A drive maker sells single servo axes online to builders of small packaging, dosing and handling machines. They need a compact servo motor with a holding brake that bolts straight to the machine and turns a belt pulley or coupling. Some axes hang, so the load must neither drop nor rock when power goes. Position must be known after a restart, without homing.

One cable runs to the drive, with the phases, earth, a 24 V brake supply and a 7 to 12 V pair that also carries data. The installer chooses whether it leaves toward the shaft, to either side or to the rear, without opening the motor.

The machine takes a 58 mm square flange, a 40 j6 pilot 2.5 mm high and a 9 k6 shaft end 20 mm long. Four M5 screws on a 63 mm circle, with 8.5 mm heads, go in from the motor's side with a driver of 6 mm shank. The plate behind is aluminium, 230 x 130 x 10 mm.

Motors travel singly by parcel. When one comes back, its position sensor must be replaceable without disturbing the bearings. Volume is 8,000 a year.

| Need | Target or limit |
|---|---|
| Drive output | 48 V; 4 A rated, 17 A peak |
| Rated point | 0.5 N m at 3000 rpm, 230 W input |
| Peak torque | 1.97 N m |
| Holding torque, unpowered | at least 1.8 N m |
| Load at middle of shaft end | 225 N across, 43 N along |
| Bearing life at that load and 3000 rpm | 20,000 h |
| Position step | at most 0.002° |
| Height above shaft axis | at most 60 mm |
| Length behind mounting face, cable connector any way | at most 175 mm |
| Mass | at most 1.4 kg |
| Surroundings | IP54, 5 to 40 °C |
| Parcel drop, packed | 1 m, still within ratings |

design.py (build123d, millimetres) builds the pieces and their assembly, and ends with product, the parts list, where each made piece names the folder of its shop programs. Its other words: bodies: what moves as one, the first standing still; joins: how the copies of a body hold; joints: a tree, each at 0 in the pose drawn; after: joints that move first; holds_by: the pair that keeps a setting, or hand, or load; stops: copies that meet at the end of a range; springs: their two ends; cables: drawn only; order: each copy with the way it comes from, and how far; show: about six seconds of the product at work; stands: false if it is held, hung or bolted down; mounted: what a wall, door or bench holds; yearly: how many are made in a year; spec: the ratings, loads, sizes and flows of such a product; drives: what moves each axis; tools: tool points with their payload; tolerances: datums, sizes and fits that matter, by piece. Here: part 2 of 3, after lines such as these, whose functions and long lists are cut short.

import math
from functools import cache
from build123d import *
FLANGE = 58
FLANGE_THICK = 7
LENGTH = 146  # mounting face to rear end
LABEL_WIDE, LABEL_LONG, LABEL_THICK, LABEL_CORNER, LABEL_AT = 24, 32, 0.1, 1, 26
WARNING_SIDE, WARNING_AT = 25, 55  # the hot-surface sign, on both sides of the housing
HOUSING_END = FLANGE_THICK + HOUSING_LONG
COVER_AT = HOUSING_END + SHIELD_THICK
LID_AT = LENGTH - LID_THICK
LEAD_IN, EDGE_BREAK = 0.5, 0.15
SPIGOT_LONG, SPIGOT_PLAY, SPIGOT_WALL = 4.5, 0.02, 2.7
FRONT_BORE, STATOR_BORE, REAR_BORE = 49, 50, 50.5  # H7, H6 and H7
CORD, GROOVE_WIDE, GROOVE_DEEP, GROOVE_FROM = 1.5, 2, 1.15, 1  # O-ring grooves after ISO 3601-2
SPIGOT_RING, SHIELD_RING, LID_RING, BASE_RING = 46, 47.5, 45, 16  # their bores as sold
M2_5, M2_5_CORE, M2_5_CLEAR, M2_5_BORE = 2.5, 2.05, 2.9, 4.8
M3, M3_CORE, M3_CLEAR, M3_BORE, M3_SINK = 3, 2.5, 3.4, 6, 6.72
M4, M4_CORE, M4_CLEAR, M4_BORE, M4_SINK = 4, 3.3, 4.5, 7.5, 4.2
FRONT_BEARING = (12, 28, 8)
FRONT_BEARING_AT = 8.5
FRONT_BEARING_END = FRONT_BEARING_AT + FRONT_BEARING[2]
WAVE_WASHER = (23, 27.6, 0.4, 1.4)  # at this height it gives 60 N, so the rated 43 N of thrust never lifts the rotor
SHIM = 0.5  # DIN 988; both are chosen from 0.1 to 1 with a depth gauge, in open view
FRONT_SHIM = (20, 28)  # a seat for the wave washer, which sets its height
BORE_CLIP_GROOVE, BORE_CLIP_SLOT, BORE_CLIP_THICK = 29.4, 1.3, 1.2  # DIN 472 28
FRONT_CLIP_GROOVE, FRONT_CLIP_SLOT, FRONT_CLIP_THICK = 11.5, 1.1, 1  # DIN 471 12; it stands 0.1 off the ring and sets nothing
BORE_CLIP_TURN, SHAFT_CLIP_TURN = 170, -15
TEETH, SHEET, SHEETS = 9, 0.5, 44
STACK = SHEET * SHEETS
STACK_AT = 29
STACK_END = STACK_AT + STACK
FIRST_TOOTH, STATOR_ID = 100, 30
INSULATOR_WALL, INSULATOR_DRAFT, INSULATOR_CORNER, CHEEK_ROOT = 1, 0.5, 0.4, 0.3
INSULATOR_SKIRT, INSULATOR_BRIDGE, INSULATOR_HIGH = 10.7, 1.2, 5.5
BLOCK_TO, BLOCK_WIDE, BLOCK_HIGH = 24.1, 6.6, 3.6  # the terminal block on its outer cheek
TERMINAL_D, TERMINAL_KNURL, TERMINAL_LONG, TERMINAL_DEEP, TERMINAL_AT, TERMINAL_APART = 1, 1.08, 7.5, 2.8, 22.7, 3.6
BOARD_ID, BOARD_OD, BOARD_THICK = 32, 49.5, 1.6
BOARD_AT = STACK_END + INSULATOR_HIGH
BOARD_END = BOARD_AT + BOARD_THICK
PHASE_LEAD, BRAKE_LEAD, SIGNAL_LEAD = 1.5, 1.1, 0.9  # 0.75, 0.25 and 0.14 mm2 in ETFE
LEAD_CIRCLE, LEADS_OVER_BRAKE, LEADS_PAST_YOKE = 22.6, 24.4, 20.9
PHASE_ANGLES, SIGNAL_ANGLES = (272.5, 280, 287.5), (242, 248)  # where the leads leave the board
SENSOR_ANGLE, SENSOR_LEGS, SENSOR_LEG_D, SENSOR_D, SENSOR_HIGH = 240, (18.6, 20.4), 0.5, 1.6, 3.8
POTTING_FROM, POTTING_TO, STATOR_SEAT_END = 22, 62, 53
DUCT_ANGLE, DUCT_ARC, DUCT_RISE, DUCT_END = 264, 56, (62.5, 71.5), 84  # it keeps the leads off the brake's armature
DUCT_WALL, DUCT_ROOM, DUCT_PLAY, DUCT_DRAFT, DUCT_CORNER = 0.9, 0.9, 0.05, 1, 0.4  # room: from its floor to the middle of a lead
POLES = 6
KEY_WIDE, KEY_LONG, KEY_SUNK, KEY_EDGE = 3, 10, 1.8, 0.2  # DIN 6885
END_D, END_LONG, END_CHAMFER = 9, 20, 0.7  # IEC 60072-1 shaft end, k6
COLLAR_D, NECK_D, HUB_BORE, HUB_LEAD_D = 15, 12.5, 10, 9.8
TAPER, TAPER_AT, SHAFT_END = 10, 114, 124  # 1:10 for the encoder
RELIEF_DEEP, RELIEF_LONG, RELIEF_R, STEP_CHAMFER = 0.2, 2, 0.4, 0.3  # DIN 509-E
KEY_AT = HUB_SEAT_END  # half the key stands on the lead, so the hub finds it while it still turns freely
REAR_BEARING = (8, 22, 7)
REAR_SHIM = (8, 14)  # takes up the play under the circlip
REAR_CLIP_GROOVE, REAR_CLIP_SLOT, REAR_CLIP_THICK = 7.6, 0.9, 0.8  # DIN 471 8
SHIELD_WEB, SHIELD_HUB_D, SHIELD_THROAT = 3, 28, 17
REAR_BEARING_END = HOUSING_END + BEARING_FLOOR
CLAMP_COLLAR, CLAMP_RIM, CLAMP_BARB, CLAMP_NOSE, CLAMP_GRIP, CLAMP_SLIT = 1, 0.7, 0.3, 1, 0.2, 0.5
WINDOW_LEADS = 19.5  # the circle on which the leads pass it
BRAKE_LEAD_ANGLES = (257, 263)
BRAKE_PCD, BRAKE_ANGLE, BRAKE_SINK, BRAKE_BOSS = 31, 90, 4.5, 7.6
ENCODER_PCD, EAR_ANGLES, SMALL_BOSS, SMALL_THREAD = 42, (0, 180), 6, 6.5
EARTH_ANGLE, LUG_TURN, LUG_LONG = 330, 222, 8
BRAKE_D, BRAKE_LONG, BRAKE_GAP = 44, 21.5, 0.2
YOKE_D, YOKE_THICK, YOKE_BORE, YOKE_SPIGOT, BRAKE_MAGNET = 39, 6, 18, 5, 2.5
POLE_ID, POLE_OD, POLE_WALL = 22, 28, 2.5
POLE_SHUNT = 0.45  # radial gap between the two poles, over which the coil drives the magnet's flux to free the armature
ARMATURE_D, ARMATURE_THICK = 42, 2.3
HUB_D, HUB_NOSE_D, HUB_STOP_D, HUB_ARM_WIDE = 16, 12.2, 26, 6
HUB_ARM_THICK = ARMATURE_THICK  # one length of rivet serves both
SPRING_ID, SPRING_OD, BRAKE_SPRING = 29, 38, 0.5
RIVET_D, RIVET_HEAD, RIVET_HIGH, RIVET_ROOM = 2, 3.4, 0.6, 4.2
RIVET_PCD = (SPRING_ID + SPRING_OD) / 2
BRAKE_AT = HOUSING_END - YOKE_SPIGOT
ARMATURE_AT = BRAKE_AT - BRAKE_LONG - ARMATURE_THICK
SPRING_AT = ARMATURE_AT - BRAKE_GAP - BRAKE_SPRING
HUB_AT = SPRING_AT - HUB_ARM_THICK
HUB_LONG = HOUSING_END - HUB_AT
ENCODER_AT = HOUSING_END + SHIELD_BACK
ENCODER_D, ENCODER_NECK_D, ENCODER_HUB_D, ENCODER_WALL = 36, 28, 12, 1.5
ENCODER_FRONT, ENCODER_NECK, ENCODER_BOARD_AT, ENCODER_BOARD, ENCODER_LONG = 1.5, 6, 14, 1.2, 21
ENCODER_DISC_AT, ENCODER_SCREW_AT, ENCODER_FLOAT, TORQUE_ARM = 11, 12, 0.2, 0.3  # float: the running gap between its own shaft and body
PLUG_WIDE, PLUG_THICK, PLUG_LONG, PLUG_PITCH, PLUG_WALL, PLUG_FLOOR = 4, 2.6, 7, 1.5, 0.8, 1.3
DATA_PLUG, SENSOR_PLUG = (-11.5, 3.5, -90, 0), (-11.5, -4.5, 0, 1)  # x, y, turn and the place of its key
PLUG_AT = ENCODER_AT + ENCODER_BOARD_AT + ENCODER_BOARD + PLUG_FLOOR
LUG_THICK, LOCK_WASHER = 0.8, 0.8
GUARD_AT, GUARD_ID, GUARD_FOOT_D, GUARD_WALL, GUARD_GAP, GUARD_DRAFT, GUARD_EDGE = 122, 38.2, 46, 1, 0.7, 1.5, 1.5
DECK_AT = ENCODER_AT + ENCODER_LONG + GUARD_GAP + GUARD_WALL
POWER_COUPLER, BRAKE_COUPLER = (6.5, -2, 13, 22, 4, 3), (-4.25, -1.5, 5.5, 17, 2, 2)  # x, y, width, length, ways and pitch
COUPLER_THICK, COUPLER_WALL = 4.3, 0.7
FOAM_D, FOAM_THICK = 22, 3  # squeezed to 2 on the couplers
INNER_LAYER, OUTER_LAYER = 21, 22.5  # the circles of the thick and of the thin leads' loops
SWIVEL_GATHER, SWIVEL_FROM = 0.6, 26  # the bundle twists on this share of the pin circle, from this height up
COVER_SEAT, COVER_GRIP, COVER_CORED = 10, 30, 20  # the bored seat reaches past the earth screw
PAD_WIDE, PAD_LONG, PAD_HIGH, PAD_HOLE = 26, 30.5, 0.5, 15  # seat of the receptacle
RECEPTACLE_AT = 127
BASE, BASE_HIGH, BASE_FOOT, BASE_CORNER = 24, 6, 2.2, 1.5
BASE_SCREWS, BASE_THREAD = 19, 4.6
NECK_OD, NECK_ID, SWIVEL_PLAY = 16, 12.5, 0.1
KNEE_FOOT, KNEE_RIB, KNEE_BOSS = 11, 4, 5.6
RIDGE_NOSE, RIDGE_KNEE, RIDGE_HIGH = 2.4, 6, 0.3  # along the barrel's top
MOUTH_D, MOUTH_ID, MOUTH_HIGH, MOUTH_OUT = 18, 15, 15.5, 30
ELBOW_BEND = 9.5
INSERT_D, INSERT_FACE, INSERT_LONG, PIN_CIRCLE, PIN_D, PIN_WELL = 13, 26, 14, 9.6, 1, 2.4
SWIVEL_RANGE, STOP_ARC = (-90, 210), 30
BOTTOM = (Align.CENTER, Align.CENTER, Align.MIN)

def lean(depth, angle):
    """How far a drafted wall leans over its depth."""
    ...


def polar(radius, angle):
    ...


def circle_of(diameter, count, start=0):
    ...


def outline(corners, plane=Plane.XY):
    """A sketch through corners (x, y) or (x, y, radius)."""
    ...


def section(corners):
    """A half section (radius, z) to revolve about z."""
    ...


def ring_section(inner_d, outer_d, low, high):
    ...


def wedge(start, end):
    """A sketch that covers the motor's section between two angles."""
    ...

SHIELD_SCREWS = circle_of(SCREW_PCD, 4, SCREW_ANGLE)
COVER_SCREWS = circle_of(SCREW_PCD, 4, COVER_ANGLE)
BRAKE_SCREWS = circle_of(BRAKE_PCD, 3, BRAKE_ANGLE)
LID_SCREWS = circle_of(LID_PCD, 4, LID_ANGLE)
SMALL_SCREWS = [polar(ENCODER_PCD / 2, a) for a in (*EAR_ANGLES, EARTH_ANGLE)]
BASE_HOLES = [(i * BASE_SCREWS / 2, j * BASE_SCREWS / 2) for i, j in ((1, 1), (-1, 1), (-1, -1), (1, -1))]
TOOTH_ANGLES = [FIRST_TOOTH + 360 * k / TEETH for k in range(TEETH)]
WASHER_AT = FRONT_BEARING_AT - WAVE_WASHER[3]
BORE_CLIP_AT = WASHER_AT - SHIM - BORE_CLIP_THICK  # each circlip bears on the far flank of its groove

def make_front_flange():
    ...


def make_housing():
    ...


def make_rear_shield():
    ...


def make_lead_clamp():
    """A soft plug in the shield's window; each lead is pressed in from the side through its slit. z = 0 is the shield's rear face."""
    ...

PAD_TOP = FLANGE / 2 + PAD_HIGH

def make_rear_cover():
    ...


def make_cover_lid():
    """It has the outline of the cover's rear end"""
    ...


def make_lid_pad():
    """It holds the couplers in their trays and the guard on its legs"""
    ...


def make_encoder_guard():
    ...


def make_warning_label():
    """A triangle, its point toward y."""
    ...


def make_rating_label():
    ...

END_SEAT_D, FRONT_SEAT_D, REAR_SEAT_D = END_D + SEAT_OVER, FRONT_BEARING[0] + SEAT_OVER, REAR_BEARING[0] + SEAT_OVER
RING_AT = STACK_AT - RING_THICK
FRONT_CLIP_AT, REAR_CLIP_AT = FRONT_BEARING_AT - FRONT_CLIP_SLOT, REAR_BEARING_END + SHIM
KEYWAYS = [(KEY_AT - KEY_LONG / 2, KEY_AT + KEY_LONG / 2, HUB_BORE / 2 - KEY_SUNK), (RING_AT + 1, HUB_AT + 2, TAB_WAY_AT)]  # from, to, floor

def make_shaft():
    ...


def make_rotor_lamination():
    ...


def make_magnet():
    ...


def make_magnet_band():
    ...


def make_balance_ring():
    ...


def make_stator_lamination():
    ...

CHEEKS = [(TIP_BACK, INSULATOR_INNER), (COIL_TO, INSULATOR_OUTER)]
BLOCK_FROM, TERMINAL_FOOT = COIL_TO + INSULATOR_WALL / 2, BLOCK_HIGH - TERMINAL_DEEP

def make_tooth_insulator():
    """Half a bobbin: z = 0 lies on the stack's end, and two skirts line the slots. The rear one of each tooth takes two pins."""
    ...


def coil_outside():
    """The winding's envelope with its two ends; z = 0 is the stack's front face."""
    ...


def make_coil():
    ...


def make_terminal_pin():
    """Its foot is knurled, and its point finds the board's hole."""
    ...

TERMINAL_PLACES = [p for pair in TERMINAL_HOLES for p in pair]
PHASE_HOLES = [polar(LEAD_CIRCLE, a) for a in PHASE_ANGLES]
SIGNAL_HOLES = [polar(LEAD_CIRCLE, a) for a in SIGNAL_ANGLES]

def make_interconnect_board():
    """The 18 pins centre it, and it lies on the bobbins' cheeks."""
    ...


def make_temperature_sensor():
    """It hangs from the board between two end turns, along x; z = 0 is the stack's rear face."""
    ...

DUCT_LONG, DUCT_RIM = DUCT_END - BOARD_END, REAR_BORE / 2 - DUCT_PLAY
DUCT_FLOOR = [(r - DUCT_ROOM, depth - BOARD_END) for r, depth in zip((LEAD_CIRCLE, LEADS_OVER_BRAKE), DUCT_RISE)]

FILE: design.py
def duct_channel():
    """The leads' room in the duct, and on past both its ends."""
    (inner, _), (outer, _) = DUCT_FLOOR
    with BuildPart() as channel:
        revolve(section([(inner, -DUCT_LONG), *[(*corner, 2 * DUCT_WALL) for corner in DUCT_FLOOR], (outer, 2 * DUCT_LONG), (REAR_BORE, 2 * DUCT_LONG), (REAR_BORE, -DUCT_LONG)]), Axis.Z)
        extrude(Pos(DUCT_WALL / math.sin(math.radians(DUCT_ARC / 2)), 0) * wedge(-DUCT_ARC / 2, DUCT_ARC / 2), 2 * DUCT_LONG, both=True, mode=Mode.INTERSECT)
        fillet([edge for edge in channel.edges() if abs((edge @ 1 - edge @ 0).Z) > 0.01 and math.hypot(*tuple(edge @ 0.5)[:2]) < DUCT_RIM and abs((edge @ 0.5).Y) > 1], DUCT_CORNER)
    return channel.part


@cache
def make_lead_duct():
    """A channel that lies open toward the housing's bore, its middle along x; z = 0 stands on the board, and the resin sets round its foot."""
    (inner, low), (outer, high) = ((r - DUCT_WALL, z) for r, z in DUCT_FLOOR)
    tail = DUCT_LONG - lean(DUCT_RIM - outer, DUCT_DRAFT)
    with BuildPart() as duct:
        revolve(section([(DUCT_RIM, 0), (inner, lean(DUCT_RIM - inner, DUCT_DRAFT)), (inner, low, 2 * DUCT_WALL), (outer, high, 2 * DUCT_WALL), (outer, tail - 2 * STEP_CHAMFER),
                         (outer + STEP_CHAMFER, tail), (DUCT_RIM, DUCT_LONG)]).rotate(Axis.Z, -DUCT_ARC / 2), Axis.Z, DUCT_ARC)
        add(duct_channel(), mode=Mode.SUBTRACT)
    return duct.part


def potting_mandrel():
    """The PTFE tool that is pushed into the warm housing from the front: its foot dams the front bore, and its core keeps the rotor's room.
    It swells to seal in the oven, and comes free as it cools."""
    return section([(0, 0), (FRONT_BORE / 2, 0), (FRONT_BORE / 2, POTTING_FROM), (STATOR_ID / 2, POTTING_FROM), (STATOR_ID / 2, DUCT_RISE[1]), (0, DUCT_RISE[1])])


def make_potting():
    """Epoxy, poured under vacuum into the housing as it stands on the mandrel, to one level; z = 0 is the mounting face."""
    # The resin fills the rest of each slot and the housing's undercut too
    with BuildPart() as potting:
        revolve(ring_section(0, FRONT_BORE, FLANGE_THICK, STACK_AT), Axis.Z)
        revolve(section([(0, STACK_END), (STATOR_BORE / 2, STACK_END), (STATOR_BORE / 2, STATOR_SEAT_END), (REAR_BORE / 2, STATOR_SEAT_END + 1),
                         (REAR_BORE / 2, POTTING_TO), (0, POTTING_TO)]), Axis.Z)
        revolve(potting_mandrel(), Axis.Z, mode=Mode.SUBTRACT)
        with Locations((0, 0, STACK_AT + STACK / 2)):
            with PolarLocations(STATOR_ID / 2 + 0.55, TEETH, FIRST_TOOTH + 180 / TEETH):
                Box(1, 1.2, STACK + 1)
        with Locations((0, 0, STACK_AT)), PolarLocations(0, TEETH, FIRST_TOOTH):
            for x, deep, wide, high in (*[(x, INSULATOR_WALL, wide, INSULATOR_HIGH) for x, wide in CHEEKS], (BLOCK_FROM, BLOCK_TO - BLOCK_FROM, BLOCK_WIDE, BLOCK_HIGH)):
                with Locations((x + deep / 2, 0, STACK / 2)):
                    Box(deep, wide, STACK + 2 * high, mode=Mode.SUBTRACT)
            add(coil_outside(), mode=Mode.SUBTRACT)
        revolve(ring_section(BOARD_ID, BOARD_OD, BOARD_AT, BOARD_END), Axis.Z, mode=Mode.SUBTRACT)
        with Locations(*[(x, y, STACK_END + TERMINAL_FOOT) for x, y in TERMINAL_PLACES]):
            Cylinder(TERMINAL_D / 2, TERMINAL_LONG, align=BOTTOM, mode=Mode.SUBTRACT)
        for part, depth, turn in ((make_temperature_sensor(), STACK_END, SENSOR_ANGLE), (make_lead_duct(), BOARD_END, DUCT_ANGLE)):
            with Locations(Location((0, 0, depth), (0, 0, turn))):
                add(part, mode=Mode.SUBTRACT)
        for holes, d in ((PHASE_HOLES, PHASE_LEAD), (SIGNAL_HOLES, SIGNAL_LEAD)):
            with Locations(*[(x, y, BOARD_END) for x, y in holes]):
                Cylinder(d / 2, DUCT_LONG, align=BOTTOM, mode=Mode.SUBTRACT)
    return potting.part


# ================================================================ Standard parts
def hex_socket(key, top, deep):
    """The socket of a screw, with its chamfered mouth and the cone of its floor."""
    with BuildPart() as socket:
        with BuildSketch(Plane.XY.offset(top)):
            RegularPolygon(key / 2, 6, major_radius=False)
        extrude(amount=-deep)
        with BuildSketch(Plane.XY.offset(top)):
            RegularPolygon(key / 2 + EDGE_BREAK, 6, major_radius=False)
        extrude(amount=-2 * EDGE_BREAK, taper=45)
        revolve(section([(0, top - deep), (0.48 * key, top - deep), (0, top - deep - key / 4)]), Axis.Z)
    return socket.part


def make_screw(d, length):
    """ISO 4762."""
    head, key = {M2_5: (4.5, 2), M3: (5.5, 2.5), M4: (7, 3)}[d]
    with BuildPart() as screw:
        revolve(section([(0, d), (head / 2, d, 0.15 * d), (head / 2, 0), (d / 2, 0), (d / 2, 0.4 - length), (d / 2 - 0.4, -length), (0, -length)]), Axis.Z)
        add(hex_socket(key, d, 0.55 * d), mode=Mode.SUBTRACT)
    return screw.part


def make_lid_screw(length=8, key=2):
    """ISO 10642 M3."""
    with BuildPart() as screw:
        revolve(section([(0, 0), (M3_SINK / 2, 0), (M3 / 2, (M3 - M3_SINK) / 2), (M3 / 2, 0.3 - length), (M3 / 2 - 0.3, -length), (0, -length)]), Axis.Z)
        add(hex_socket(key, 0, 1.2), mode=Mode.SUBTRACT)
    return screw.part


def make_o_ring(bore, cord=CORD):
    with BuildPart() as ring:
        Torus((bore + cord) / 2, cord / 2)
    return ring.part


def bearing_sizes(bore, outside, wide):
    """Pitch radius, ball radius, and the radii of the inner and the outer land."""
    pitch, ball = (bore + outside) / 4, 0.15 * (outside - bore)
    return pitch, ball, pitch - 0.65 * ball, pitch + 0.65 * ball


def make_bearing_ring(size, outer):
    bore, outside, wide = size
    pitch, ball, inner_land, outer_land = bearing_sizes(*size)
    with BuildPart() as ring:
        revolve(ring_section(*((2 * outer_land, outside) if outer else (bore, 2 * inner_land)), 0, wide), Axis.Z)
        chamfer(ring.edges().filter_by(GeomType.CIRCLE).group_by(SortBy.RADIUS)[-1 if outer else 0], 0.3)
        with Locations((0, 0, wide / 2)):
            Torus(pitch, ball + 0.02, mode=Mode.SUBTRACT)
        if outer:  # recesses for the seals
            for low in (0, wide - 1):
                revolve(ring_section(0, 2 * outer_land + 1.6, low, low + 1), Axis.Z, mode=Mode.SUBTRACT)
    return ring.part


def make_bearing_balls(size, count):
    pitch, ball, *_ = bearing_sizes(*size)
    with BuildPart() as balls:
        revolve(ring_section(2 * pitch - 1.4, 2 * pitch + 1.4, size[2] / 2 - 0.4, size[2] / 2 + 0.4), Axis.Z)  # cage
        with Locations((0, 0, size[2] / 2)):
            with PolarLocations(pitch, count, 10):
                Sphere(ball)
    return balls.part


def make_bearing_seal(size):
    *_, inner_land, outer_land = bearing_sizes(*size)
    with BuildPart() as seal:
        revolve(ring_section(2 * inner_land + 0.1, 2 * outer_land + 1.6, 0.2, 1), Axis.Z)
    return seal.part


def make_shim(bore, outside, under=0):
    with BuildPart() as shim:
        with BuildSketch():
            Circle((outside - under) / 2)
            Circle(bore / 2 + 0.03, mode=Mode.SUBTRACT)
        extrude(amount=SHIM)
    return shim.part


def make_spring_washer(outside=6.2, wide=1.3):
    """DIN 127 B for M3, pressed flat."""
    with BuildPart() as washer:
        Cylinder(outside / 2, LOCK_WASHER, align=BOTTOM)
        Cylinder(outside / 2 - wide, 3 * LOCK_WASHER, mode=Mode.SUBTRACT)
        with Locations(Location((outside / 2, 0, LOCK_WASHER / 2), (30, 0, 0))):
            Box(outside / 2, 0.12 * wide + 0.1, 4 * LOCK_WASHER, mode=Mode.SUBTRACT)
    return washer.part


def make_bore_circlip(back=2.9, lug_at=12.5, lug_angle=25, lug_d=4.6, hole=2):
    """DIN 472, sprung into its groove, the gap toward x."""
    outer = BORE_CLIP_GROOVE / 2
    lugs = [polar(lug_at, side * lug_angle) for side in (-1, 1)]
    with BuildPart() as clip:
        with BuildSketch():
            Circle(outer)
            with Locations((0.2 * back, 0)):
                Circle(outer - 0.8 * back, mode=Mode.SUBTRACT)
            Polygon((0, 0), polar(2 * outer, 7 - lug_angle), polar(2 * outer, lug_angle - 7), align=None, mode=Mode.SUBTRACT)
            with Locations(*lugs):
                Circle(lug_d / 2)
                Circle(hole / 2, mode=Mode.SUBTRACT)
            Circle(outer, mode=Mode.INTERSECT)
        extrude(amount=BORE_CLIP_THICK)
    return clip.part


def make_shaft_circlip(groove, thick, gap, back, lug, hole):
    """DIN 471, sprung into its groove, the gap toward x."""
    inner, across = groove / 2, (gap + lug) / 2
    with BuildPart() as clip:
        with BuildSketch() as flat:
            with Locations((-0.2 * back, 0)):
                Circle(inner + 0.8 * back)
            with Locations(*[(0.6 * inner, side * across) for side in (-1, 1)]):
                Rectangle(inner + lug, lug, align=(Align.MIN, Align.CENTER))
            Circle(inner + lug, mode=Mode.INTERSECT)
            Circle(inner, mode=Mode.SUBTRACT)
            Rectangle(inner + 2 * lug, gap, align=(Align.MIN, Align.CENTER), mode=Mode.SUBTRACT)
            fillet(flat.vertices(), 0.15 * back)
            with Locations(*[(math.sqrt((inner + lug / 2) ** 2 - across**2), side * across) for side in (-1, 1)]):
                Circle(hole / 2, mode=Mode.SUBTRACT)
        extrude(amount=thick)
    return clip.part


def make_waved_ring(inner_d, outer_d, thick, high):
    """A spring ring with three waves, at its working height."""
    wave = (high - thick) / 2
    rims = [Edge.make_spline([(*polar(d / 2, a), wave + wave * math.cos(math.radians(3 * a))) for a in range(0, 360, 10)], periodic=True) for d in (inner_d, outer_d)]
    with BuildPart() as ring:
        extrude(Face.make_surface_from_curves(*rims), amount=thick, dir=(0, 0, 1))
    return ring.part


def make_key():
    with BuildPart() as key:
        with BuildSketch():
            SlotOverall(KEY_LONG, KEY_WIDE)
        extrude(amount=KEY_WIDE)
        chamfer(key.faces().sort_by(Axis.Z)[0].edges() + key.faces().sort_by(Axis.Z)[-1].edges(), KEY_EDGE)
    return key.part


def make_earth_lug(ring_d=5.5, barrel_d=2.8, barrel_from=4, barrel_to=LUG_LONG):
    """Crimp ring for M3, its barrel along x."""
    with BuildPart() as lug:
        with BuildSketch():
            Circle(ring_d / 2)
            Rectangle(barrel_to, barrel_d - 0.8, align=(Align.MIN, Align.CENTER))
            Circle(M3 / 2 + 0.1, mode=Mode.SUBTRACT)
        extrude(amount=LUG_THICK)
        barrel = Plane((barrel_from, 0, barrel_d / 2 + 0.1), z_dir=(1, 0, 0))
        with Locations(barrel):
            Cylinder(barrel_d / 2, barrel_to - barrel_from, align=BOTTOM)
            Cylinder(PHASE_LEAD / 2 + 0.1, barrel_to - barrel_from, align=BOTTOM, mode=Mode.SUBTRACT)
    return lug.part


# ================================================================ Permanent-magnet brake; z = 0 is the magnet body's mounting face
POT_BACK = -YOKE_THICK - BRAKE_MAGNET
ARMATURE_RIVETS, HUB_RIVETS = circle_of(RIVET_PCD, 3), circle_of(RIVET_PCD, 3, 60)


def make_brake_yoke():
    """Its spigot is centred by the bearing's bore and clamps the outer ring; its face stays 0.5 off the shield."""
    pilot = (REAR_BEARING[1] - SPIGOT_PLAY) / 2
    with BuildPart() as yoke:
        revolve(section([(YOKE_BORE / 2, YOKE_SPIGOT), (pilot - STEP_CHAMFER, YOKE_SPIGOT), (pilot, YOKE_SPIGOT - STEP_CHAMFER), (pilot, 0), (YOKE_D / 2, 0), (YOKE_D / 2, -YOKE_THICK),
                         (POLE_OD / 2, -YOKE_THICK), (POLE_OD / 2, -BRAKE_LONG), (POLE_ID / 2, -BRAKE_LONG), (POLE_ID / 2, -YOKE_THICK), (YOKE_BORE / 2, -YOKE_THICK)]), Axis.Z)
        with Locations(*BRAKE_SCREWS):
            Hole(M3 / 2, YOKE_THICK - 0.5)
    return yoke.part


def make_brake_magnet():
    """N35SH, magnetised along the axis."""
    with BuildPart() as magnet:
        revolve(ring_section(POLE_OD + 2, YOKE_D, POT_BACK, -YOKE_THICK), Axis.Z)
    return magnet.part


def make_brake_pole():
    with BuildPart() as pole:
        revolve(ring_section(POLE_OD + 2 * POLE_SHUNT, BRAKE_D, -BRAKE_LONG, POT_BACK), Axis.Z)
        revolve(ring_section(0, BRAKE_D - 2 * POLE_WALL, -BRAKE_LONG, POT_BACK - POLE_WALL), Axis.Z, mode=Mode.SUBTRACT)
    return pole.part


def make_brake_coil():
    """1000 turns of 0.2 mm wire, potted."""
    with BuildPart() as coil:
        revolve(ring_section(POLE_OD, BRAKE_D - 2 * POLE_WALL, 1 - BRAKE_LONG, POT_BACK - POLE_WALL), Axis.Z)
    return coil.part


def make_brake_armature():
    with BuildPart() as armature:
        revolve(ring_section(POLE_ID, ARMATURE_D, 0, ARMATURE_THICK), Axis.Z)
        for holes, d in ((ARMATURE_RIVETS, RIVET_D), (HUB_RIVETS, RIVET_ROOM)):
            with Locations(*holes):
                Hole(d / 2)
    return armature.part


def make_brake_spring():
    """A flat ring, riveted in turn to hub and armature. It carries the torque without play; while the magnet holds the armature
    it is bent by the air gap, and pulls back with 45 N."""
    with BuildPart() as spring:
        add(make_waved_ring(SPRING_ID, SPRING_OD, BRAKE_SPRING, BRAKE_SPRING + BRAKE_GAP))
        with Locations(*ARMATURE_RIVETS, *HUB_RIVETS):
            Hole(RIVET_D / 2)
    return spring.part


def make_brake_rivet():
    grip, r, head = BRAKE_SPRING + ARMATURE_THICK, RIVET_D / 2, RIVET_HEAD / 2
    with BuildPart() as rivet:
        revolve(section([(0, -RIVET_HIGH), (head, -RIVET_HIGH, RIVET_HIGH / 2), (head, 0), (r, 0), (r, grip), (head, grip),
                         (head, grip + RIVET_HIGH, RIVET_HIGH / 2), (0, grip + RIVET_HIGH)]), Axis.Z)
    return rivet.part


def make_brake_hub():
    """Three arms carry the spring; its sleeve reaches through the magnet body to the bearing's inner ring. z = 0 is its front face."""
    stop, guide, bore = HUB_ARM_THICK + BRAKE_SPRING, (POLE_ID - 0.1) / 2, HUB_BORE / 2
    with BuildPart() as hub:
        revolve(section([(bore, STEP_CHAMFER), (bore + STEP_CHAMFER, 0), (HUB_STOP_D / 2, 0), (HUB_STOP_D / 2, stop), (guide, stop), (guide, stop + ARMATURE_THICK),
                         (HUB_D / 2, stop + ARMATURE_THICK, 1), (HUB_D / 2, HUB_LONG - 2), (HUB_NOSE_D / 2, HUB_LONG - 1), (HUB_NOSE_D / 2, HUB_LONG), (bore, HUB_LONG)]), Axis.Z)
        with BuildSketch():
            with PolarLocations((guide + RIVET_PCD / 2) / 2, 3, 60):
                SlotCenterToCenter(RIVET_PCD / 2 - guide, HUB_ARM_WIDE)
            with Locations(*HUB_RIVETS):
                Circle(RIVET_D / 2, mode=Mode.SUBTRACT)
        extrude(amount=HUB_ARM_THICK)
        Box(KEY_WIDE, bore + 1.4, HUB_LONG, align=(Align.CENTER, Align.MIN, Align.MIN), mode=Mode.SUBTRACT)
        with BuildSketch():  # the keyway's mouth is flared
            with Locations((0, bore + 1.4)):
                Rectangle(KEY_WIDE + 2 * LEAD_IN, bore, align=(Align.CENTER, Align.MAX))
        extrude(amount=2, taper=20, mode=Mode.SUBTRACT)
    return hub.part


# ================================================================ Encoder; z = 0 is the shield's rear face
def make_encoder_body():
    inside = ENCODER_D / 2 - ENCODER_WALL
    with BuildPart() as body:
        revolve(section([(ENCODER_HUB_D / 2 + 0.03, ENCODER_FRONT), (ENCODER_NECK_D / 2, ENCODER_FRONT), (ENCODER_NECK_D / 2, ENCODER_NECK), (ENCODER_D / 2 - 1, ENCODER_NECK),
                         (ENCODER_D / 2, ENCODER_NECK + 1), (ENCODER_D / 2, ENCODER_BOARD_AT), (inside - 1, ENCODER_BOARD_AT), (inside - 1, ENCODER_DISC_AT - 2),
                         (ENCODER_HUB_D / 2 + 0.03, ENCODER_DISC_AT - 2)]), Axis.Z)
    return body.part


def make_encoder_shaft():
    mouth, tip = 0.5, SHAFT_END - ENCODER_AT + 1
    cone = [((REAR_SEAT_D - (z + ENCODER_AT - TAPER_AT) / TAPER) / 2, z) for z in (tip, mouth)]
    r, front, back = ENCODER_HUB_D / 2, ENCODER_FRONT - ENCODER_FLOAT, ENCODER_DISC_AT - 2 + ENCODER_FLOAT
    with BuildPart() as shaft:
        revolve(section([*cone, (r + 1, mouth), (r + 1, front), (r, front), (r, back), (r + 2, back),
                         (r + 2, ENCODER_DISC_AT), (r - 1, ENCODER_DISC_AT), (r - 1, ENCODER_BOARD_AT + 2), (M3_BORE / 2, ENCODER_BOARD_AT + 2),
                         (M3_BORE / 2, ENCODER_SCREW_AT), (M3_CLEAR / 2, ENCODER_SCREW_AT), (M3_CLEAR / 2, tip)]), Axis.Z)
    return shaft.part


def make_code_disc():
    with BuildPart() as disc:
        revolve(ring_section(ENCODER_HUB_D - 2, ENCODER_NECK_D + 1, 0, 0.8), Axis.Z)
    return disc.part


def plug_place(plug, z):
    x, y, turn, _ = plug
    return Location((x, y, z), (0, 0, turn))


def plug_section(plug, play=0):
    """A plug with its key, which stands elsewhere on each of the two."""
    with BuildSketch() as flat:
        Rectangle(PLUG_WIDE, PLUG_THICK)
        with Locations((plug[3], 0)):
            Rectangle(1 + play, PLUG_THICK / 2 + PLUG_WALL + play, align=(Align.CENTER, Align.MAX))
    return flat.sketch


def make_encoder_board(socket_high=5.5):
    with BuildPart() as board:
        revolve(ring_section(ENCODER_HUB_D, ENCODER_D - 2 * ENCODER_WALL, 0, ENCODER_BOARD), Axis.Z)
        with Locations((0, 0, ENCODER_BOARD)):
            with PolarLocations(ENCODER_HUB_D - 1, 3, 280, 240):  # chips
                Box(5, 5, 1, align=BOTTOM)
        for plug in (DATA_PLUG, SENSOR_PLUG):
            with Locations(plug_place(plug, ENCODER_BOARD)):
                Box(PLUG_WIDE + 2 * PLUG_WALL, PLUG_THICK + 2 * PLUG_WALL, socket_high, align=BOTTOM)
            extrude(plug_place(plug, ENCODER_BOARD + PLUG_FLOOR) * plug_section(plug, 0.1), socket_high, mode=Mode.SUBTRACT)
    return board.part


def make_encoder_cap():
    high = ENCODER_LONG - ENCODER_BOARD_AT
    with BuildPart() as cap:
        revolve(section([(ENCODER_D / 2, 0), (ENCODER_D / 2, high, 1), (M3_BORE / 2 + 0.5, high), (M3_BORE / 2 + 0.5, high - 1),
                         (ENCODER_D / 2 - ENCODER_WALL, high - 1), (ENCODER_D / 2 - ENCODER_WALL, 0)]), Axis.Z)
        with Locations(*[plug_place(plug, high) for plug in (DATA_PLUG, SENSOR_PLUG)]):
            Box(PLUG_WIDE + 2, PLUG_THICK + 2, 3, mode=Mode.SUBTRACT)
    return cap.part


def make_torque_arm(wide=13, joggle=16, slot_arc=16):
    ear, low = FRONT_BORE / 2 - 0.8, ENCODER_FRONT - TORQUE_ARM
    half = [(joggle - 1, low), (joggle, 0), (ear, 0), (ear, TORQUE_ARM), (joggle + 0.2, TORQUE_ARM), (joggle - 0.8, ENCODER_FRONT)]
    with BuildPart() as arm:
        extrude(section(half + [(-x, z) for x, z in half[::-1]]), wide / 2, both=True)
        Cylinder(ear, 2 * ENCODER_NECK, mode=Mode.INTERSECT)
        revolve(ring_section(0, ENCODER_NECK_D - 2, low, ENCODER_FRONT), Axis.Z)
        Hole(ENCODER_HUB_D / 2 + 2)
        with BuildSketch():  # slots to set the angle
            for a in EAR_ANGLES:
                SlotArc(Edge.make_circle(ENCODER_PCD / 2, start_angle=a - slot_arc / 2, end_angle=a + slot_arc / 2), M3 + 0.2)
        extrude(amount=1, mode=Mode.SUBTRACT)
    return arm.part


def make_encoder_plug(which):
    with BuildPart() as plug:
        extrude(plug_section(which), PLUG_LONG)
        with Locations((0, 0, PLUG_LONG)):
            with GridLocations(PLUG_PITCH, 0, 2, 1):
                Hole(SIGNAL_LEAD / 2 + 0.1, 2)
    return plug.part


# ================================================================ Couplers between the motor's leads and the receptacle's, along y
def coupler_nose(coupler, play):
    """The plug's nose; one corner is cut as a key, and a barb latches in the socket's window."""
    _, _, wide, long, *_ = coupler
    x, low, high = wide / 2 - COUPLER_WALL - play, COUPLER_WALL + play, COUPLER_THICK - COUPLER_WALL - play
    with BuildPart() as nose:
        extrude(outline([(-x, low), (x - 1, low), (x, low + 1), (x, high), (-x, high)], Plane.XZ.offset(-long / 5)), long / 3 - play, dir=(0, -1, 0))
        barb = [(1, high), (-1, high), (1, COUPLER_THICK - 0.2)] if play else [(1, high), (-1.5, high), (-1.5, COUPLER_THICK), (1, COUPLER_THICK)]
        extrude(outline(barb, Plane.YZ), 1 - play, both=True)
    return nose.part


def make_coupler_half(coupler, lead_d, plug):
    """The plug, which ends the receptacle's leads, or the socket, which ends the motor's."""
    _, _, wide, long, ways, pitch = coupler
    end = long / 2 if plug else -long / 2
    with BuildPart() as half:
        with Locations((0, (long / 5 + end) / 2, 0)):
            Box(wide, abs(end - long / 5), COUPLER_THICK, align=BOTTOM)
        add(coupler_nose(coupler, 0.05 if plug else 0), mode=Mode.ADD if plug else Mode.SUBTRACT)
        with Locations(Plane((0, end, COUPLER_THICK / 2), x_dir=(1, 0, 0), z_dir=(0, end, 0))), GridLocations(pitch, 0, ways, 1):
            Hole(lead_d / 2 + 0.1, 2)
    return half.part


# ================================================================ Receptacle
PINS = [*circle_of(PIN_CIRCLE, 8), (0, 0)]
NECK_LIP = (2, 3.2)
SWIVEL_SEAL_AT = 4.6

def stop_sector(angle, outer_d):
    """A lug of the swivel's stop, its middle at that angle."""
    with BuildSketch() as lug:
        Polygon((0, 0), polar(NECK_OD, angle - STOP_ARC / 2), polar(NECK_OD, angle + STOP_ARC / 2), align=None)
        Circle(outer_d / 2, mode=Mode.INTERSECT)
        Circle(NECK_ID / 2, mode=Mode.SUBTRACT)
    return lug.sketch


def receptacle_block(low):
    """The square of the base and of the knee's foot, with open corners for the screw heads."""
    with BuildSketch(Plane.XY.offset(low)) as block:
        RectangleRounded(BASE, BASE, BASE_CORNER)
        with PolarLocations(0, 4):
            with Locations(((BASE_SCREWS - M2_5_BORE) / 2, (BASE_SCREWS - M2_5_BORE) / 2)):
                RectangleRounded(2 * M2_5_BORE, 2 * M2_5_BORE, M2_5_BORE / 2, align=(Align.MIN, Align.MIN), mode=Mode.SUBTRACT)
    return block.sketch


def make_receptacle_base():
    with BuildPart() as base:
        with BuildSketch():
            RectangleRounded(BASE, BASE, BASE_CORNER)
            with Locations(*BASE_HOLES):
                Circle(M2_5_CLEAR / 2, mode=Mode.SUBTRACT)
        extrude(amount=BASE_FOOT)
        extrude(receptacle_block(BASE_FOOT), BASE_HIGH - BASE_FOOT)
        Hole(PAD_HOLE / 2)
        revolve(ring_section(0, NECK_OD, NECK_LIP[0], BASE_HIGH), Axis.Z, mode=Mode.SUBTRACT)
        revolve(ring_section(0, NECK_OD + 1.6, NECK_LIP[0], NECK_LIP[1] + SWIVEL_PLAY), Axis.Z, mode=Mode.SUBTRACT)
        revolve(ring_section(BASE_RING, BASE_RING + 2 * GROOVE_WIDE, 0, GROOVE_DEEP), Axis.Z, mode=Mode.SUBTRACT)
        extrude(stop_sector(SWIVEL_RANGE[0] - STOP_ARC, PAD_HOLE + 0.4), NECK_LIP[0] - SWIVEL_PLAY, dir=(0, 0, 1))
    return base.part


def make_receptacle_elbow():
    r, neck, bend_low, foot = MOUTH_D / 2, (NECK_OD - SWIVEL_PLAY) / 2, MOUTH_HIGH - ELBOW_BEND, BASE_HIGH + 0.2
    mouth = Plane((0, -MOUTH_OUT, MOUTH_HIGH), x_dir=(1, 0, 0), z_dir=(0, 1, 0))
    with BuildPart() as elbow:
        with BuildSketch(Plane.XZ):  # the knee: round on top, faceted behind
            with Locations((0, MOUTH_HIGH)):
                Circle(r)
                Rectangle(MOUTH_D, MOUTH_HIGH - KNEE_FOOT + 1, align=(Align.CENTER, Align.MAX))
        extrude(amount=ELBOW_BEND, both=True)
        extrude(outline([(-r, -MOUTH_OUT), (r, -MOUTH_OUT), (r, 4), (3.5, ELBOW_BEND), (-3.5, ELBOW_BEND), (-r, 4)]), 2 * MOUTH_HIGH, mode=Mode.INTERSECT)
        ridge = [(RIDGE_NOSE / 2, 5.6 - MOUTH_OUT), (RIDGE_KNEE / 2, 0), (RIDGE_KNEE / 2, ELBOW_BEND)]  # it shows the plug's key
        extrude(outline(ridge + [(-x, y) for x, y in ridge[::-1]], Plane.XY.offset(MOUTH_HIGH + r - 1)), 1 + RIDGE_HIGH)
        extrude(outline([(2, MOUTH_HIGH + r + 0.5), (ELBOW_BEND + 0.5, MOUTH_HIGH + 1), (ELBOW_BEND + 0.5, MOUTH_HIGH + r + 0.5)], Plane.YZ), r, both=True, mode=Mode.SUBTRACT)
        barrel = [(0, 0), (r - 0.6, 0), (r, 0.6), (r, 3), (r - 0.6, 3), (r - 0.6, 5), (r, 5.6), (r, 10), (r - 0.3, 10), (r - 0.3, MOUTH_OUT - 5), (0, MOUTH_OUT - 5)]
        revolve(mouth * section(barrel), Axis(mouth.origin, mouth.z_dir))  # with the groove for the plug's latch
        rib = [(0, foot), (ELBOW_BEND + 1, foot), (ELBOW_BEND + 1, MOUTH_HIGH + r / 2), (ELBOW_BEND / 2, MOUTH_HIGH + r), (0, MOUTH_HIGH + r)]
        extrude(outline(rib, Plane.YZ), KNEE_RIB / 2, both=True)  # up the back of the knee
        extrude(receptacle_block(foot), KNEE_FOOT - foot)
        with BuildSketch(Plane.XY.offset(KNEE_FOOT)):  # shoulders
            Rectangle(BASE, BASE_SCREWS - M2_5_BORE)
        extrude(amount=1.5, taper=55)
        with Locations(Location((0, 0, KNEE_FOOT - KNEE_BOSS / 3), (0, 90, 0))):  # a dished boss at each side
            Cylinder(KNEE_BOSS / 2, BASE)
            with Locations((0, 0, -BASE / 2), (0, 0, BASE / 2)):
                Cylinder(KNEE_BOSS / 2 - 1, 1.6, mode=Mode.SUBTRACT)
        with Locations(*BASE_HOLES):  # flutes over the screws
            Cylinder(M2_5_BORE / 2, 2 * MOUTH_HIGH, align=BOTTOM, mode=Mode.SUBTRACT)
        revolve(section([(0, NECK_LIP[0]), (neck + 0.7, NECK_LIP[0]), (neck + 0.7, NECK_LIP[1]), (neck, NECK_LIP[1]), (neck, foot), (0, foot)]), Axis.Z)
        revolve(ring_section(NECK_OD - 1.6, BASE, SWIVEL_SEAL_AT - 0.7, SWIVEL_SEAL_AT + 0.7), Axis.Z, mode=Mode.SUBTRACT)
        extrude(Plane.XY.offset(0.5) * stop_sector(0, PAD_HOLE - 0.2), NECK_LIP[0], dir=(0, 0, 1))
        with BuildLine(Plane.YZ) as way:  # the leads' passage
            Line((0, 0), (0, bend_low))
            RadiusArc((0, bend_low), (-ELBOW_BEND, MOUTH_HIGH), -ELBOW_BEND)
            Line((-ELBOW_BEND, MOUTH_HIGH), (-MOUTH_OUT, MOUTH_HIGH))
        with BuildSketch():
            Circle(NECK_ID / 2)
        sweep(path=way.line, mode=Mode.SUBTRACT)
        with Locations(mouth):
            Cylinder(MOUTH_ID / 2, MOUTH_OUT - INSERT_FACE + INSERT_LONG / 2, align=BOTTOM, mode=Mode.SUBTRACT)
            Cylinder(INSERT_D / 2, MOUTH_OUT - INSERT_FACE + INSERT_LONG, align=BOTTOM, mode=Mode.SUBTRACT)
    return elbow.part


def make_receptacle_insert():
    """z = 0 is its face; each pin stands in a well, and keyways open the lower wells to the rim."""
    with BuildPart() as insert:
        Cylinder(INSERT_D / 2, INSERT_LONG, align=BOTTOM)
        with Locations(*PINS):
            Cylinder(PIN_WELL / 2, INSERT_LONG / 2, align=BOTTOM, mode=Mode.SUBTRACT)
            Hole(PIN_D)
        with PolarLocations(PIN_CIRCLE / 2, 5, 180, 225):
            Box(PIN_WELL, PIN_WELL - 0.2, INSERT_LONG / 2, align=(Align.MIN, Align.CENTER, Align.MIN), mode=Mode.SUBTRACT)
    return insert.part


def make_receptacle_pin():
    end = INSERT_FACE - ELBOW_BEND
    with BuildPart() as pin:
        revolve(section([(0, 1), (PIN_D / 2, 1, 0.4), (PIN_D / 2, INSERT_LONG / 2), (PIN_D, INSERT_LONG / 2), (PIN_D, end), (0.8, end), (0.8, end - 4), (0, end - 4)]), Axis.Z)
    return pin.part


# ================================================================ Places and leads
MOTOR = Plane((0, 0, FLANGE / 2), x_dir=(-1, 0, 0), z_dir=(0, 1, 0)).location
SEAT_HEIGHT = FLANGE / 2 + PAD_TOP
SEAT = Location((0, RECEPTACLE_AT, SEAT_HEIGHT))
FORWARD, REARWARD, UP = [0, -1, 0], [0, 1, 0], [0, 0, 1]
BEND = 3.1  # a lead's least radius, in diameters
PLUG_MOUTH = PLUG_AT + PLUG_LONG - 0.3
COUPLER_LEVEL, PLUG_LEVEL = DECK_AT + COUPLER_THICK / 2, PLUG_MOUTH + BEND * SIGNAL_LEAD  # where the leads cross the guard's deck


def at(depth, turn=0, x=0, y=0):
    """A place on the motor, that far behind the mounting face."""
    return MOTOR * Location((x, y, depth), (0, 0, turn))


def facing_front(depth, turn=0, x=0, y=0):
    return at(depth, turn, x, y) * Rot(180, 0, 0)


def in_mouth(x=0, y=0):
    return at(RECEPTACLE_AT - INSERT_FACE, 0, x, PAD_TOP + MOUTH_HIGH + y)


def point(body, x, y, depth, way=(0, 0, 1)):
    """A point of a lead and its direction, from the motor's coordinates."""
    return [body, [-x, depth, FLANGE / 2 + y], [-way[0], way[2], way[1]]]


def ways(middle, count, pitch):
    return [middle + (k - (count - 1) / 2) * pitch for k in range(count)]


def lead(d, colour, points):
    return {"d": d, "finish": f"{colour} plastic", "through": points}


def through_clamp(angle):
    """Past the brake's yoke and through the clamp in the shield."""
    return [point("frame", *polar(LEADS_PAST_YOKE, angle), BRAKE_AT - 0.5),
            *[point("frame", *polar(WINDOW_LEADS, angle), depth) for depth in (ENCODER_AT - SHIELD_WEB - 2 * CLAMP_NOSE, ENCODER_AT + CLAMP_COLLAR)]]


def from_stator(angle):
    """From the board out of the resin, and along the duct over the brake."""
    stations = ((LEAD_CIRCLE, BOARD_END), (LEAD_CIRCLE, POTTING_TO), (LEADS_OVER_BRAKE, DUCT_RISE[1]), (LEADS_OVER_BRAKE, DUCT_END + 2))
    return [*[point("frame", *polar(r, angle), depth) for r, depth in stations], *through_clamp(angle)]


def to_deck(angle, x, d, level):
    """Up the guard's skirt and over the edge of its deck, in line with the way at x."""
    y = -math.sqrt(INNER_LAYER**2 - x**2)
    return [point("frame", *polar(INNER_LAYER, angle), GUARD_AT + GUARD_WALL), point("frame", x, y, level - BEND * d), point("frame", x, y + BEND * d, level, (0, 1, 0))]


def coupler_way(coupler, way, side, out=-0.5):
    """A way's mouth in the socket (side -1) or in the plug (side 1)."""
    x, y, _, long, count, pitch = coupler
    return ways(x, count, pitch)[way], y + side * (long / 2 + out)


def to_socket(angle, coupler, way, d):
    x, y = coupler_way(coupler, way, -1)
    return [*to_deck(angle, x, d, COUPLER_LEVEL), point("frame", x, y, COUPLER_LEVEL, (0, 1, 0))]


def phase_lead(way, colour):
    return lead(PHASE_LEAD, colour, from_stator(PHASE_ANGLES[way]) + to_socket(PHASE_ANGLES[way], POWER_COUPLER, way, PHASE_LEAD))


def earth_lead(way, colour):
    """From the lug's barrel up beside the phases."""
    (x, y), (dx, dy) = SMALL_SCREWS[2], polar(1, LUG_TURN)
    rise = x + (LUG_LONG + BEND * PHASE_LEAD) * dx, y + (LUG_LONG + BEND * PHASE_LEAD) * dy
    start = [point("frame", x + LUG_LONG * dx, y + LUG_LONG * dy, ENCODER_AT + PHASE_LEAD, (dx, dy, 0)), point("frame", *rise, ENCODER_AT + (1 + BEND) * PHASE_LEAD)]
    return lead(PHASE_LEAD, colour, start + to_socket(math.degrees(math.atan2(rise[1], rise[0])), POWER_COUPLER, way, PHASE_LEAD))


def brake_lead(way, colour):
    angle = BRAKE_LEAD_ANGLES[way]
    return lead(BRAKE_LEAD, colour, [point("frame", *polar(LEADS_PAST_YOKE, angle), BRAKE_AT + POT_BACK), *through_clamp(angle), *to_socket(angle, BRAKE_COUPLER, way, BRAKE_LEAD)])


def sensor_lead(way):
    """Across the deck and down through its window into the encoder."""
    angle, x, y = SIGNAL_ANGLES[way], ways(SENSOR_PLUG[0], 2, PLUG_PITCH)[way], SENSOR_PLUG[1]
    return lead(SIGNAL_LEAD, "white", [*from_stator(angle), *to_deck(angle, x, SIGNAL_LEAD, PLUG_LEVEL),
                                       point("frame", x, y - BEND * SIGNAL_LEAD, PLUG_LEVEL, (0, 1, 0)), point("frame", x, y, PLUG_MOUTH, (0, 0, -1))])


def service_loop(row, d, level, leg, pin):
    """Over the deck's edge at y = row, forward to the depth leg, round the guard, and up through the swivel into a pin's crimp barrel.
    Each loop has 15 mm of slack or more: a plug needs 8 to be joined, and the swivel takes up 5 at its far stop."""
    layer, bend, (x, y) = INNER_LAYER if d == PHASE_LEAD else OUTER_LAYER, BEND * d, PINS[pin]
    edge, bundle = -math.sqrt(layer**2 - row**2), (SWIVEL_GATHER * x, RECEPTACLE_AT + SWIVEL_GATHER * y)
    first, last = math.degrees(math.atan2(row, edge) - bend / layer), math.degrees(math.acos((bundle[0] - bend) / layer))
    return [point("frame", edge + bend, row, level, (-1, 0, 0)), *[point("frame", edge, row, depth, (0, 0, -1)) for depth in (level - bend, leg + bend)],
            *[point("frame", *polar(layer, a), leg, (*polar(1, a - 90), 0)) for a in (first, last)],
            point("frame", bundle[0], SWIVEL_FROM, bundle[1], (0, 1, 0)), point("elbow", bundle[0], PAD_TOP + MOUTH_HIGH - ELBOW_BEND, bundle[1], (0, 1, 0)),
            point("elbow", x, PAD_TOP + MOUTH_HIGH + y, RECEPTACLE_AT - ELBOW_BEND, (0, 0, -1))]


def plug_lead(coupler, way, d, colour, row, leg, pin):
    """A lead of the receptacle, from its coupler's plug a quarter turn into its row."""
    x, y = coupler_way(coupler, way, 1)
    return lead(d, colour, [point("frame", x, y, COUPLER_LEVEL, (0, 1, 0)), point("frame", x - (row - y), row, COUPLER_LEVEL, (-1, 0, 0)), *service_loop(row, d, COUPLER_LEVEL, leg, pin)])


def data_lead(way, colour, leg, pin):
    """Out of the encoder's plug and between the guard's two posts, which take any pull."""
    x, y, row = DATA_PLUG[0], ways(DATA_PLUG[1], 2, PLUG_PITCH)[way], ways(DATA_PLUG[1], 2, SIGNAL_LEAD)[way]
    return lead(SIGNAL_LEAD, colour, [point("frame", x, y, PLUG_MOUTH), point("frame", x - BEND * SIGNAL_LEAD, row, PLUG_LEVEL, (-1, 0, 0)),
                                      *service_loop(row, SIGNAL_LEAD, PLUG_LEVEL, leg, pin)])


def copies(name, count, first=1):
    return [f"{name}-{k}" for k in range(first, first + count)]


def put(names, way=None, travel=None, **more):
    step = {"put": [names] if isinstance(names, str) else names, **more}
    return {**step, "from": way, "travel": travel} if way else step


def tooth_sheets(k):
    return copies("Stator lamination", SHEETS, k * SHEETS + 1)


def tooth_pins(k):
    return copies("Terminal pin", 2, 2 * k + 1)


def tooth_group(k):
    first, *others = tooth_sheets(k)
    return {"group": f"tooth {k + 1}", "steps": [
        put(first), *[put(sheet, REARWARD, 5) for sheet in others],
        put(f"Tooth insulator-{k + 1}", FORWARD, 15), put(f"Tooth insulator-{k + 1 + TEETH}", REARWARD, 15),
        put(tooth_pins(k), REARWARD, 10), put(f"Coil-{k + 1}", in_place="wound")]}


def bearing_parts(name):
    return [f"{name} inner ring-1", f"{name} outer ring-1", f"{name} balls-1", *copies(f"{name} seal", 2)]


def bearing_pieces(name, sold_as, grams):
    return {f"{name} {part}": {"bought": sold_as, "material": material, "finish": finish, "grams": round(share * grams, 1)} for part, material, finish, share in (
        ("inner ring", "bearing steel 100Cr6", "steel", 0.27), ("outer ring", "bearing steel 100Cr6", "steel", 0.48),
        ("balls", "bearing steel 100Cr6", "steel", 0.21), ("seal", "rubber FKM", "black rubber", 0.02))}


def bought(name, material, finish, grams, **more):
    return {"bought": name, "material": material, "finish": finish, "grams": grams, **more}


def made(folder, material, finish):
    return {"folder": folder, "material": material, "finish": finish}


def tapped(d, start, end):
    return {"male": False, "d": d, "pitch": {M3: 0.5, M4: 0.7}[d], "from": list(start), "to": list(end)}


if __name__ == "__main__":
    stator_sheet, rotor_sheet, insulator, coil, magnet = make_stator_lamination(), make_rotor_lamination(), make_tooth_insulator(), make_coil(), make_magnet()
    balance_ring, pin, front_seal, rear_seal = make_balance_ring(), make_receptacle_pin(), make_bearing_seal(FRONT_BEARING), make_bearing_seal(REAR_BEARING)
    warning_label = make_warning_label()
    m4x12, m3x6, m2_5x6, m3x16, m3x35 = make_screw(M4, 12), make_screw(M3, 6), make_screw(M2_5, 6), make_screw(M3, 16), make_screw(M3, 35)
    lid_screw, terminal, rivet, spigot_seal, seal_middle = make_lid_screw(), make_terminal_pin(), make_brake_rivet(), make_o_ring(SPIGOT_RING), GROOVE_FROM + GROOVE_WIDE / 2
    assembly = Compound(children=[
        at(FLANGE_THICK) * make_housing(),  # Housing-1
        at(0) * make_front_flange(),  # Front flange-1
        at(HOUSING_END) * make_rear_shield(),  # Rear shield-1
        at(COVER_AT) * make_rear_cover(),  # Rear cover-1
        at(LID_AT) * make_cover_lid(),  # Cover lid-1
        at(LID_AT - FOAM_THICK) * make_lid_pad(),  # Lid pad-1
        Location((0, LABEL_AT, FLANGE)) * make_rating_label(),  # Rating label-1
        *[Plane((side * FLANGE / 2, WARNING_AT, FLANGE / 2), x_dir=(0, side, 0), z_dir=(side, 0, 0)).location * warning_label for side in (-1, 1)],  # Warning label
        *[facing_front(M4_SINK, 30, *p) * m4x12 for p in SHIELD_SCREWS],  # Shield screw, thread lock
        *[at(COVER_AT - M4_SINK, 0, *p) * m4x12 for p in SHIELD_SCREWS],  # Shield screw, thread lock
        *[at(COVER_AT + COVER_GRIP, 0, *p) * m3x35 for p in COVER_SCREWS],  # Cover screw
        *[at(LENGTH, 0, *p) * lid_screw for p in LID_SCREWS],  # Lid screw, thread lock
        *[at(face + seal_middle) * spigot_seal for face in (FLANGE_THICK, COVER_AT)],  # Spigot O-ring
        at(HOUSING_END - seal_middle) * make_o_ring(SHIELD_RING),  # Shield O-ring-1
        at(LID_AT - GROOVE_DEEP / 2) * make_o_ring(LID_RING),  # Lid O-ring-1
        *[at(STACK_AT + k * SHEET, a) * stator_sheet for a in TOOTH_ANGLES for k in range(SHEETS)],  # Stator lamination
        *[facing_front(STACK_AT, a) * insulator for a in TOOTH_ANGLES],  # Tooth insulator
        *[at(STACK_END, a) * insulator for a in TOOTH_ANGLES],  # Tooth insulator
        *[at(STACK_END + TERMINAL_FOOT, 0, *p) * terminal for p in TERMINAL_PLACES],  # Terminal pin
        *[at(STACK_AT, a) * coil for a in TOOTH_ANGLES],  # Coil
        at(BOARD_AT) * make_interconnect_board(),  # Interconnect board-1
        at(STACK_END, SENSOR_ANGLE) * make_temperature_sensor(),  # Temperature sensor-1
        at(BOARD_END, DUCT_ANGLE) * make_lead_duct(),  # Lead duct-1
        at(0) * make_potting(),  # Stator potting-1
        at(0) * make_shaft(),  # Shaft-1
        *[at(STACK_AT + k * SHEET) * rotor_sheet for k in range(SHEETS)],  # Rotor lamination
        *[at(depth) * balance_ring for depth in (RING_AT, STACK_END)],  # Balance ring
        *[at(STACK_AT, 90 + 360 * k / POLES) * magnet for k in range(POLES)],  # Rotor magnet
        at(STACK_AT) * make_magnet_band(),  # Rotor band-1
        at(FRONT_BEARING_AT) * make_bearing_ring(FRONT_BEARING, False),  # Front bearing inner ring-1
        at(FRONT_BEARING_AT) * make_bearing_ring(FRONT_BEARING, True),  # Front bearing outer ring-1
        at(FRONT_BEARING_AT) * make_bearing_balls(FRONT_BEARING, 8),  # Front bearing balls-1
        *[place * front_seal for place in (at(FRONT_BEARING_AT), facing_front(FRONT_BEARING_END))],  # Front bearing seal
        at(WASHER_AT) * make_waved_ring(*WAVE_WASHER),  # Wave washer-1
        at(WASHER_AT - SHIM) * make_shim(*FRONT_SHIM, 0.1),  # Shim ring-1
        at(BORE_CLIP_AT, BORE_CLIP_TURN) * make_bore_circlip(),  # Bore circlip-1
        at(FRONT_CLIP_AT, SHAFT_CLIP_TURN) * make_shaft_circlip(FRONT_CLIP_GROOVE, FRONT_CLIP_THICK, gap=3.3, back=1.8, lug=3.3, hole=1.6),  # Shaft circlip-1
        at(HOUSING_END) * make_bearing_ring(REAR_BEARING, False),  # Rear bearing inner ring-1
        at(HOUSING_END) * make_bearing_ring(REAR_BEARING, True),  # Rear bearing outer ring-1
        at(HOUSING_END) * make_bearing_balls(REAR_BEARING, 7),  # Rear bearing balls-1
        *[place * rear_seal for place in (at(HOUSING_END), facing_front(REAR_BEARING_END))],  # Rear bearing seal
        at(REAR_BEARING_END) * make_shim(*REAR_SHIM),  # Rear shim-1
        at(REAR_CLIP_AT, 90) * make_shaft_circlip(REAR_CLIP_GROOVE, REAR_CLIP_THICK, gap=1.8, back=1.5, lug=3.2, hole=1.2),  # Rear circlip-1
        at(KEY_AT, y=KEYWAYS[0][2]) * Rot(-90, 0, 90) * make_key(),  # Hub key-1
        at(HUB_AT) * make_brake_hub(),  # Brake hub-1
        at(SPRING_AT) * make_brake_spring(),  # Brake spring-1
        at(ARMATURE_AT) * make_brake_armature(),  # Brake armature-1
        *[at(HUB_AT, 0, *p) * rivet for p in HUB_RIVETS],  # Brake rivet
        *[at(ARMATURE_AT - BRAKE_SPRING, 0, *p) * rivet for p in ARMATURE_RIVETS],  # Brake rivet
        at(BRAKE_AT) * make_brake_yoke(),  # Brake yoke-1
        at(BRAKE_AT) * make_brake_magnet(),  # Brake magnet-1
        at(BRAKE_AT) * make_brake_pole(),  # Brake pole-1
        at(BRAKE_AT) * make_brake_coil(),  # Brake coil-1
        *[at(ENCODER_AT - BRAKE_SINK, 0, *p) * m3x16 for p in BRAKE_SCREWS],  # Brake screw, thread lock
        at(ENCODER_AT) * make_lead_clamp(),  # Lead clamp-1
        at(ENCODER_AT) * make_encoder_body(),  # Encoder body-1
        at(ENCODER_AT) * make_encoder_shaft(),  # Encoder shaft-1
        at(ENCODER_AT + ENCODER_DISC_AT) * make_code_disc(),  # Encoder disc-1
        at(ENCODER_AT + ENCODER_BOARD_AT) * make_encoder_board(),  # Encoder board-1
        at(ENCODER_AT + ENCODER_BOARD_AT) * make_encoder_cap(),  # Encoder cap-1
        at(ENCODER_AT) * make_torque_arm(),  # Encoder torque arm-1
        MOTOR * plug_place(DATA_PLUG, PLUG_AT) * make_encoder_plug(DATA_PLUG),  # Encoder plug-1
        MOTOR * plug_place(SENSOR_PLUG, PLUG_AT) * make_encoder_plug(SENSOR_PLUG),  # Sensor plug-1
        at(ENCODER_AT + ENCODER_SCREW_AT) * make_screw(M3, 10),  # Encoder centre screw, thread lock-1
        *[at(ENCODER_AT + TORQUE_ARM, 0, *p) * m3x6 for p in SMALL_SCREWS[:2]],  # Torque arm screw, thread lock
        at(ENCODER_AT, LUG_TURN, *SMALL_SCREWS[2]) * make_earth_lug(),  # Earth lug-1
        at(ENCODER_AT + LUG_THICK, 0, *SMALL_SCREWS[2]) * make_spring_washer(),  # Earth washer-1
        at(ENCODER_AT + LUG_THICK + LOCK_WASHER, 0, *SMALL_SCREWS[2]) * m3x6,  # Earth screw-1
        at(GUARD_AT) * make_encoder_guard(),  # Encoder guard-1
        at(DECK_AT, 0, *POWER_COUPLER[:2]) * make_coupler_half(POWER_COUPLER, PHASE_LEAD, False),  # Power socket-1
        at(DECK_AT, 0, *POWER_COUPLER[:2]) * make_coupler_half(POWER_COUPLER, PHASE_LEAD, True),  # Power plug-1
        at(DECK_AT, 0, *BRAKE_COUPLER[:2]) * make_coupler_half(BRAKE_COUPLER, BRAKE_LEAD, False),  # Brake socket-1
        at(DECK_AT, 0, *BRAKE_COUPLER[:2]) * make_coupler_half(BRAKE_COUPLER, BRAKE_LEAD, True),  # Brake plug-1
        SEAT * make_receptacle_base(),  # Receptacle base-1
        SEAT * make_receptacle_elbow(),  # Receptacle elbow-1
        SEAT * Pos(0, 0, SWIVEL_SEAL_AT) * make_o_ring(NECK_OD - 1.6, 1),  # Receptacle swivel seal-1
        SEAT * Pos(0, 0, GROOVE_DEEP / 2) * make_o_ring(BASE_RING),  # Receptacle O-ring-1
        in_mouth() * make_receptacle_insert(),  # Receptacle insert-1
        *[in_mouth(*p) * pin for p in PINS],  # Receptacle pin
        *[SEAT * Pos(x, y, BASE_FOOT) * m2_5x6 for x, y in BASE_HOLES],  # Receptacle screw, thread lock
    ])

ANTHRACITE = "#383e42 paint"  # RAL 7016
BRAKE_BODY = "permanent-magnet holding brake 2 N m, 24 V 10 W, magnet body 44 x 21.5 with bearing spigot 22"
BRAKE_ROTOR = "armature with riveted flat spring and long hub, bore 10, matched to the 2 N m permanent-magnet brake for a gap of 0.2"
ENCODER = "absolute multi-turn encoder 36 mm, 18 bit, single-cable, 7 to 12 V, taper 1:10, with a torque arm for 0.5 mm of end float either way"
RECEPTACLE = "rotatable angled receptacle, 9 pins, 63 V 14 A, friction swivel 300 degrees"
POWER_PAIR = "wire-to-wire connector pair, 4 ways, pitch 3, keyed and latched, crimp contacts loaded from behind, 8.5 A, 125 C"
BRAKE_PAIR = "wire-to-wire connector pair, 2 ways, pitch 2, keyed and latched, 3 A, 125 C"
ROTOR_SHEETS, MAGNETS = copies("Rotor lamination", SHEETS), copies("Rotor magnet", POLES)
BRAKE_PARTS = ["Brake yoke-1", "Brake magnet-1", "Brake pole-1", "Brake coil-1"]
HUB_PARTS, ARMATURE_PARTS = ["Brake hub-1", "Brake spring-1", *copies("Brake rivet", 3)], ["Brake armature-1", *copies("Brake rivet", 3, 4)]
ENCODER_PARTS = ["Encoder body-1", "Encoder shaft-1", "Encoder disc-1", "Encoder board-1", "Encoder cap-1", "Encoder torque arm-1"]
ELBOW_PARTS = ["Receptacle elbow-1", "Receptacle swivel seal-1", "Receptacle insert-1", *copies("Receptacle pin", len(PINS))]
PHASE_COLOURS, EARTH_COLOUR, BRAKE_COLOURS = ("black", "brown", "grey"), "#9acd32", ("red", "blue")
SHAFT_MIDDLE = [0, -END_LONG / 2, FLANGE / 2]  # of the shaft end, where a pulley or coupling bears
RATED_TORQUE, PEAK_TORQUE, RATED_RPM = 0.5, 1.97, 3000
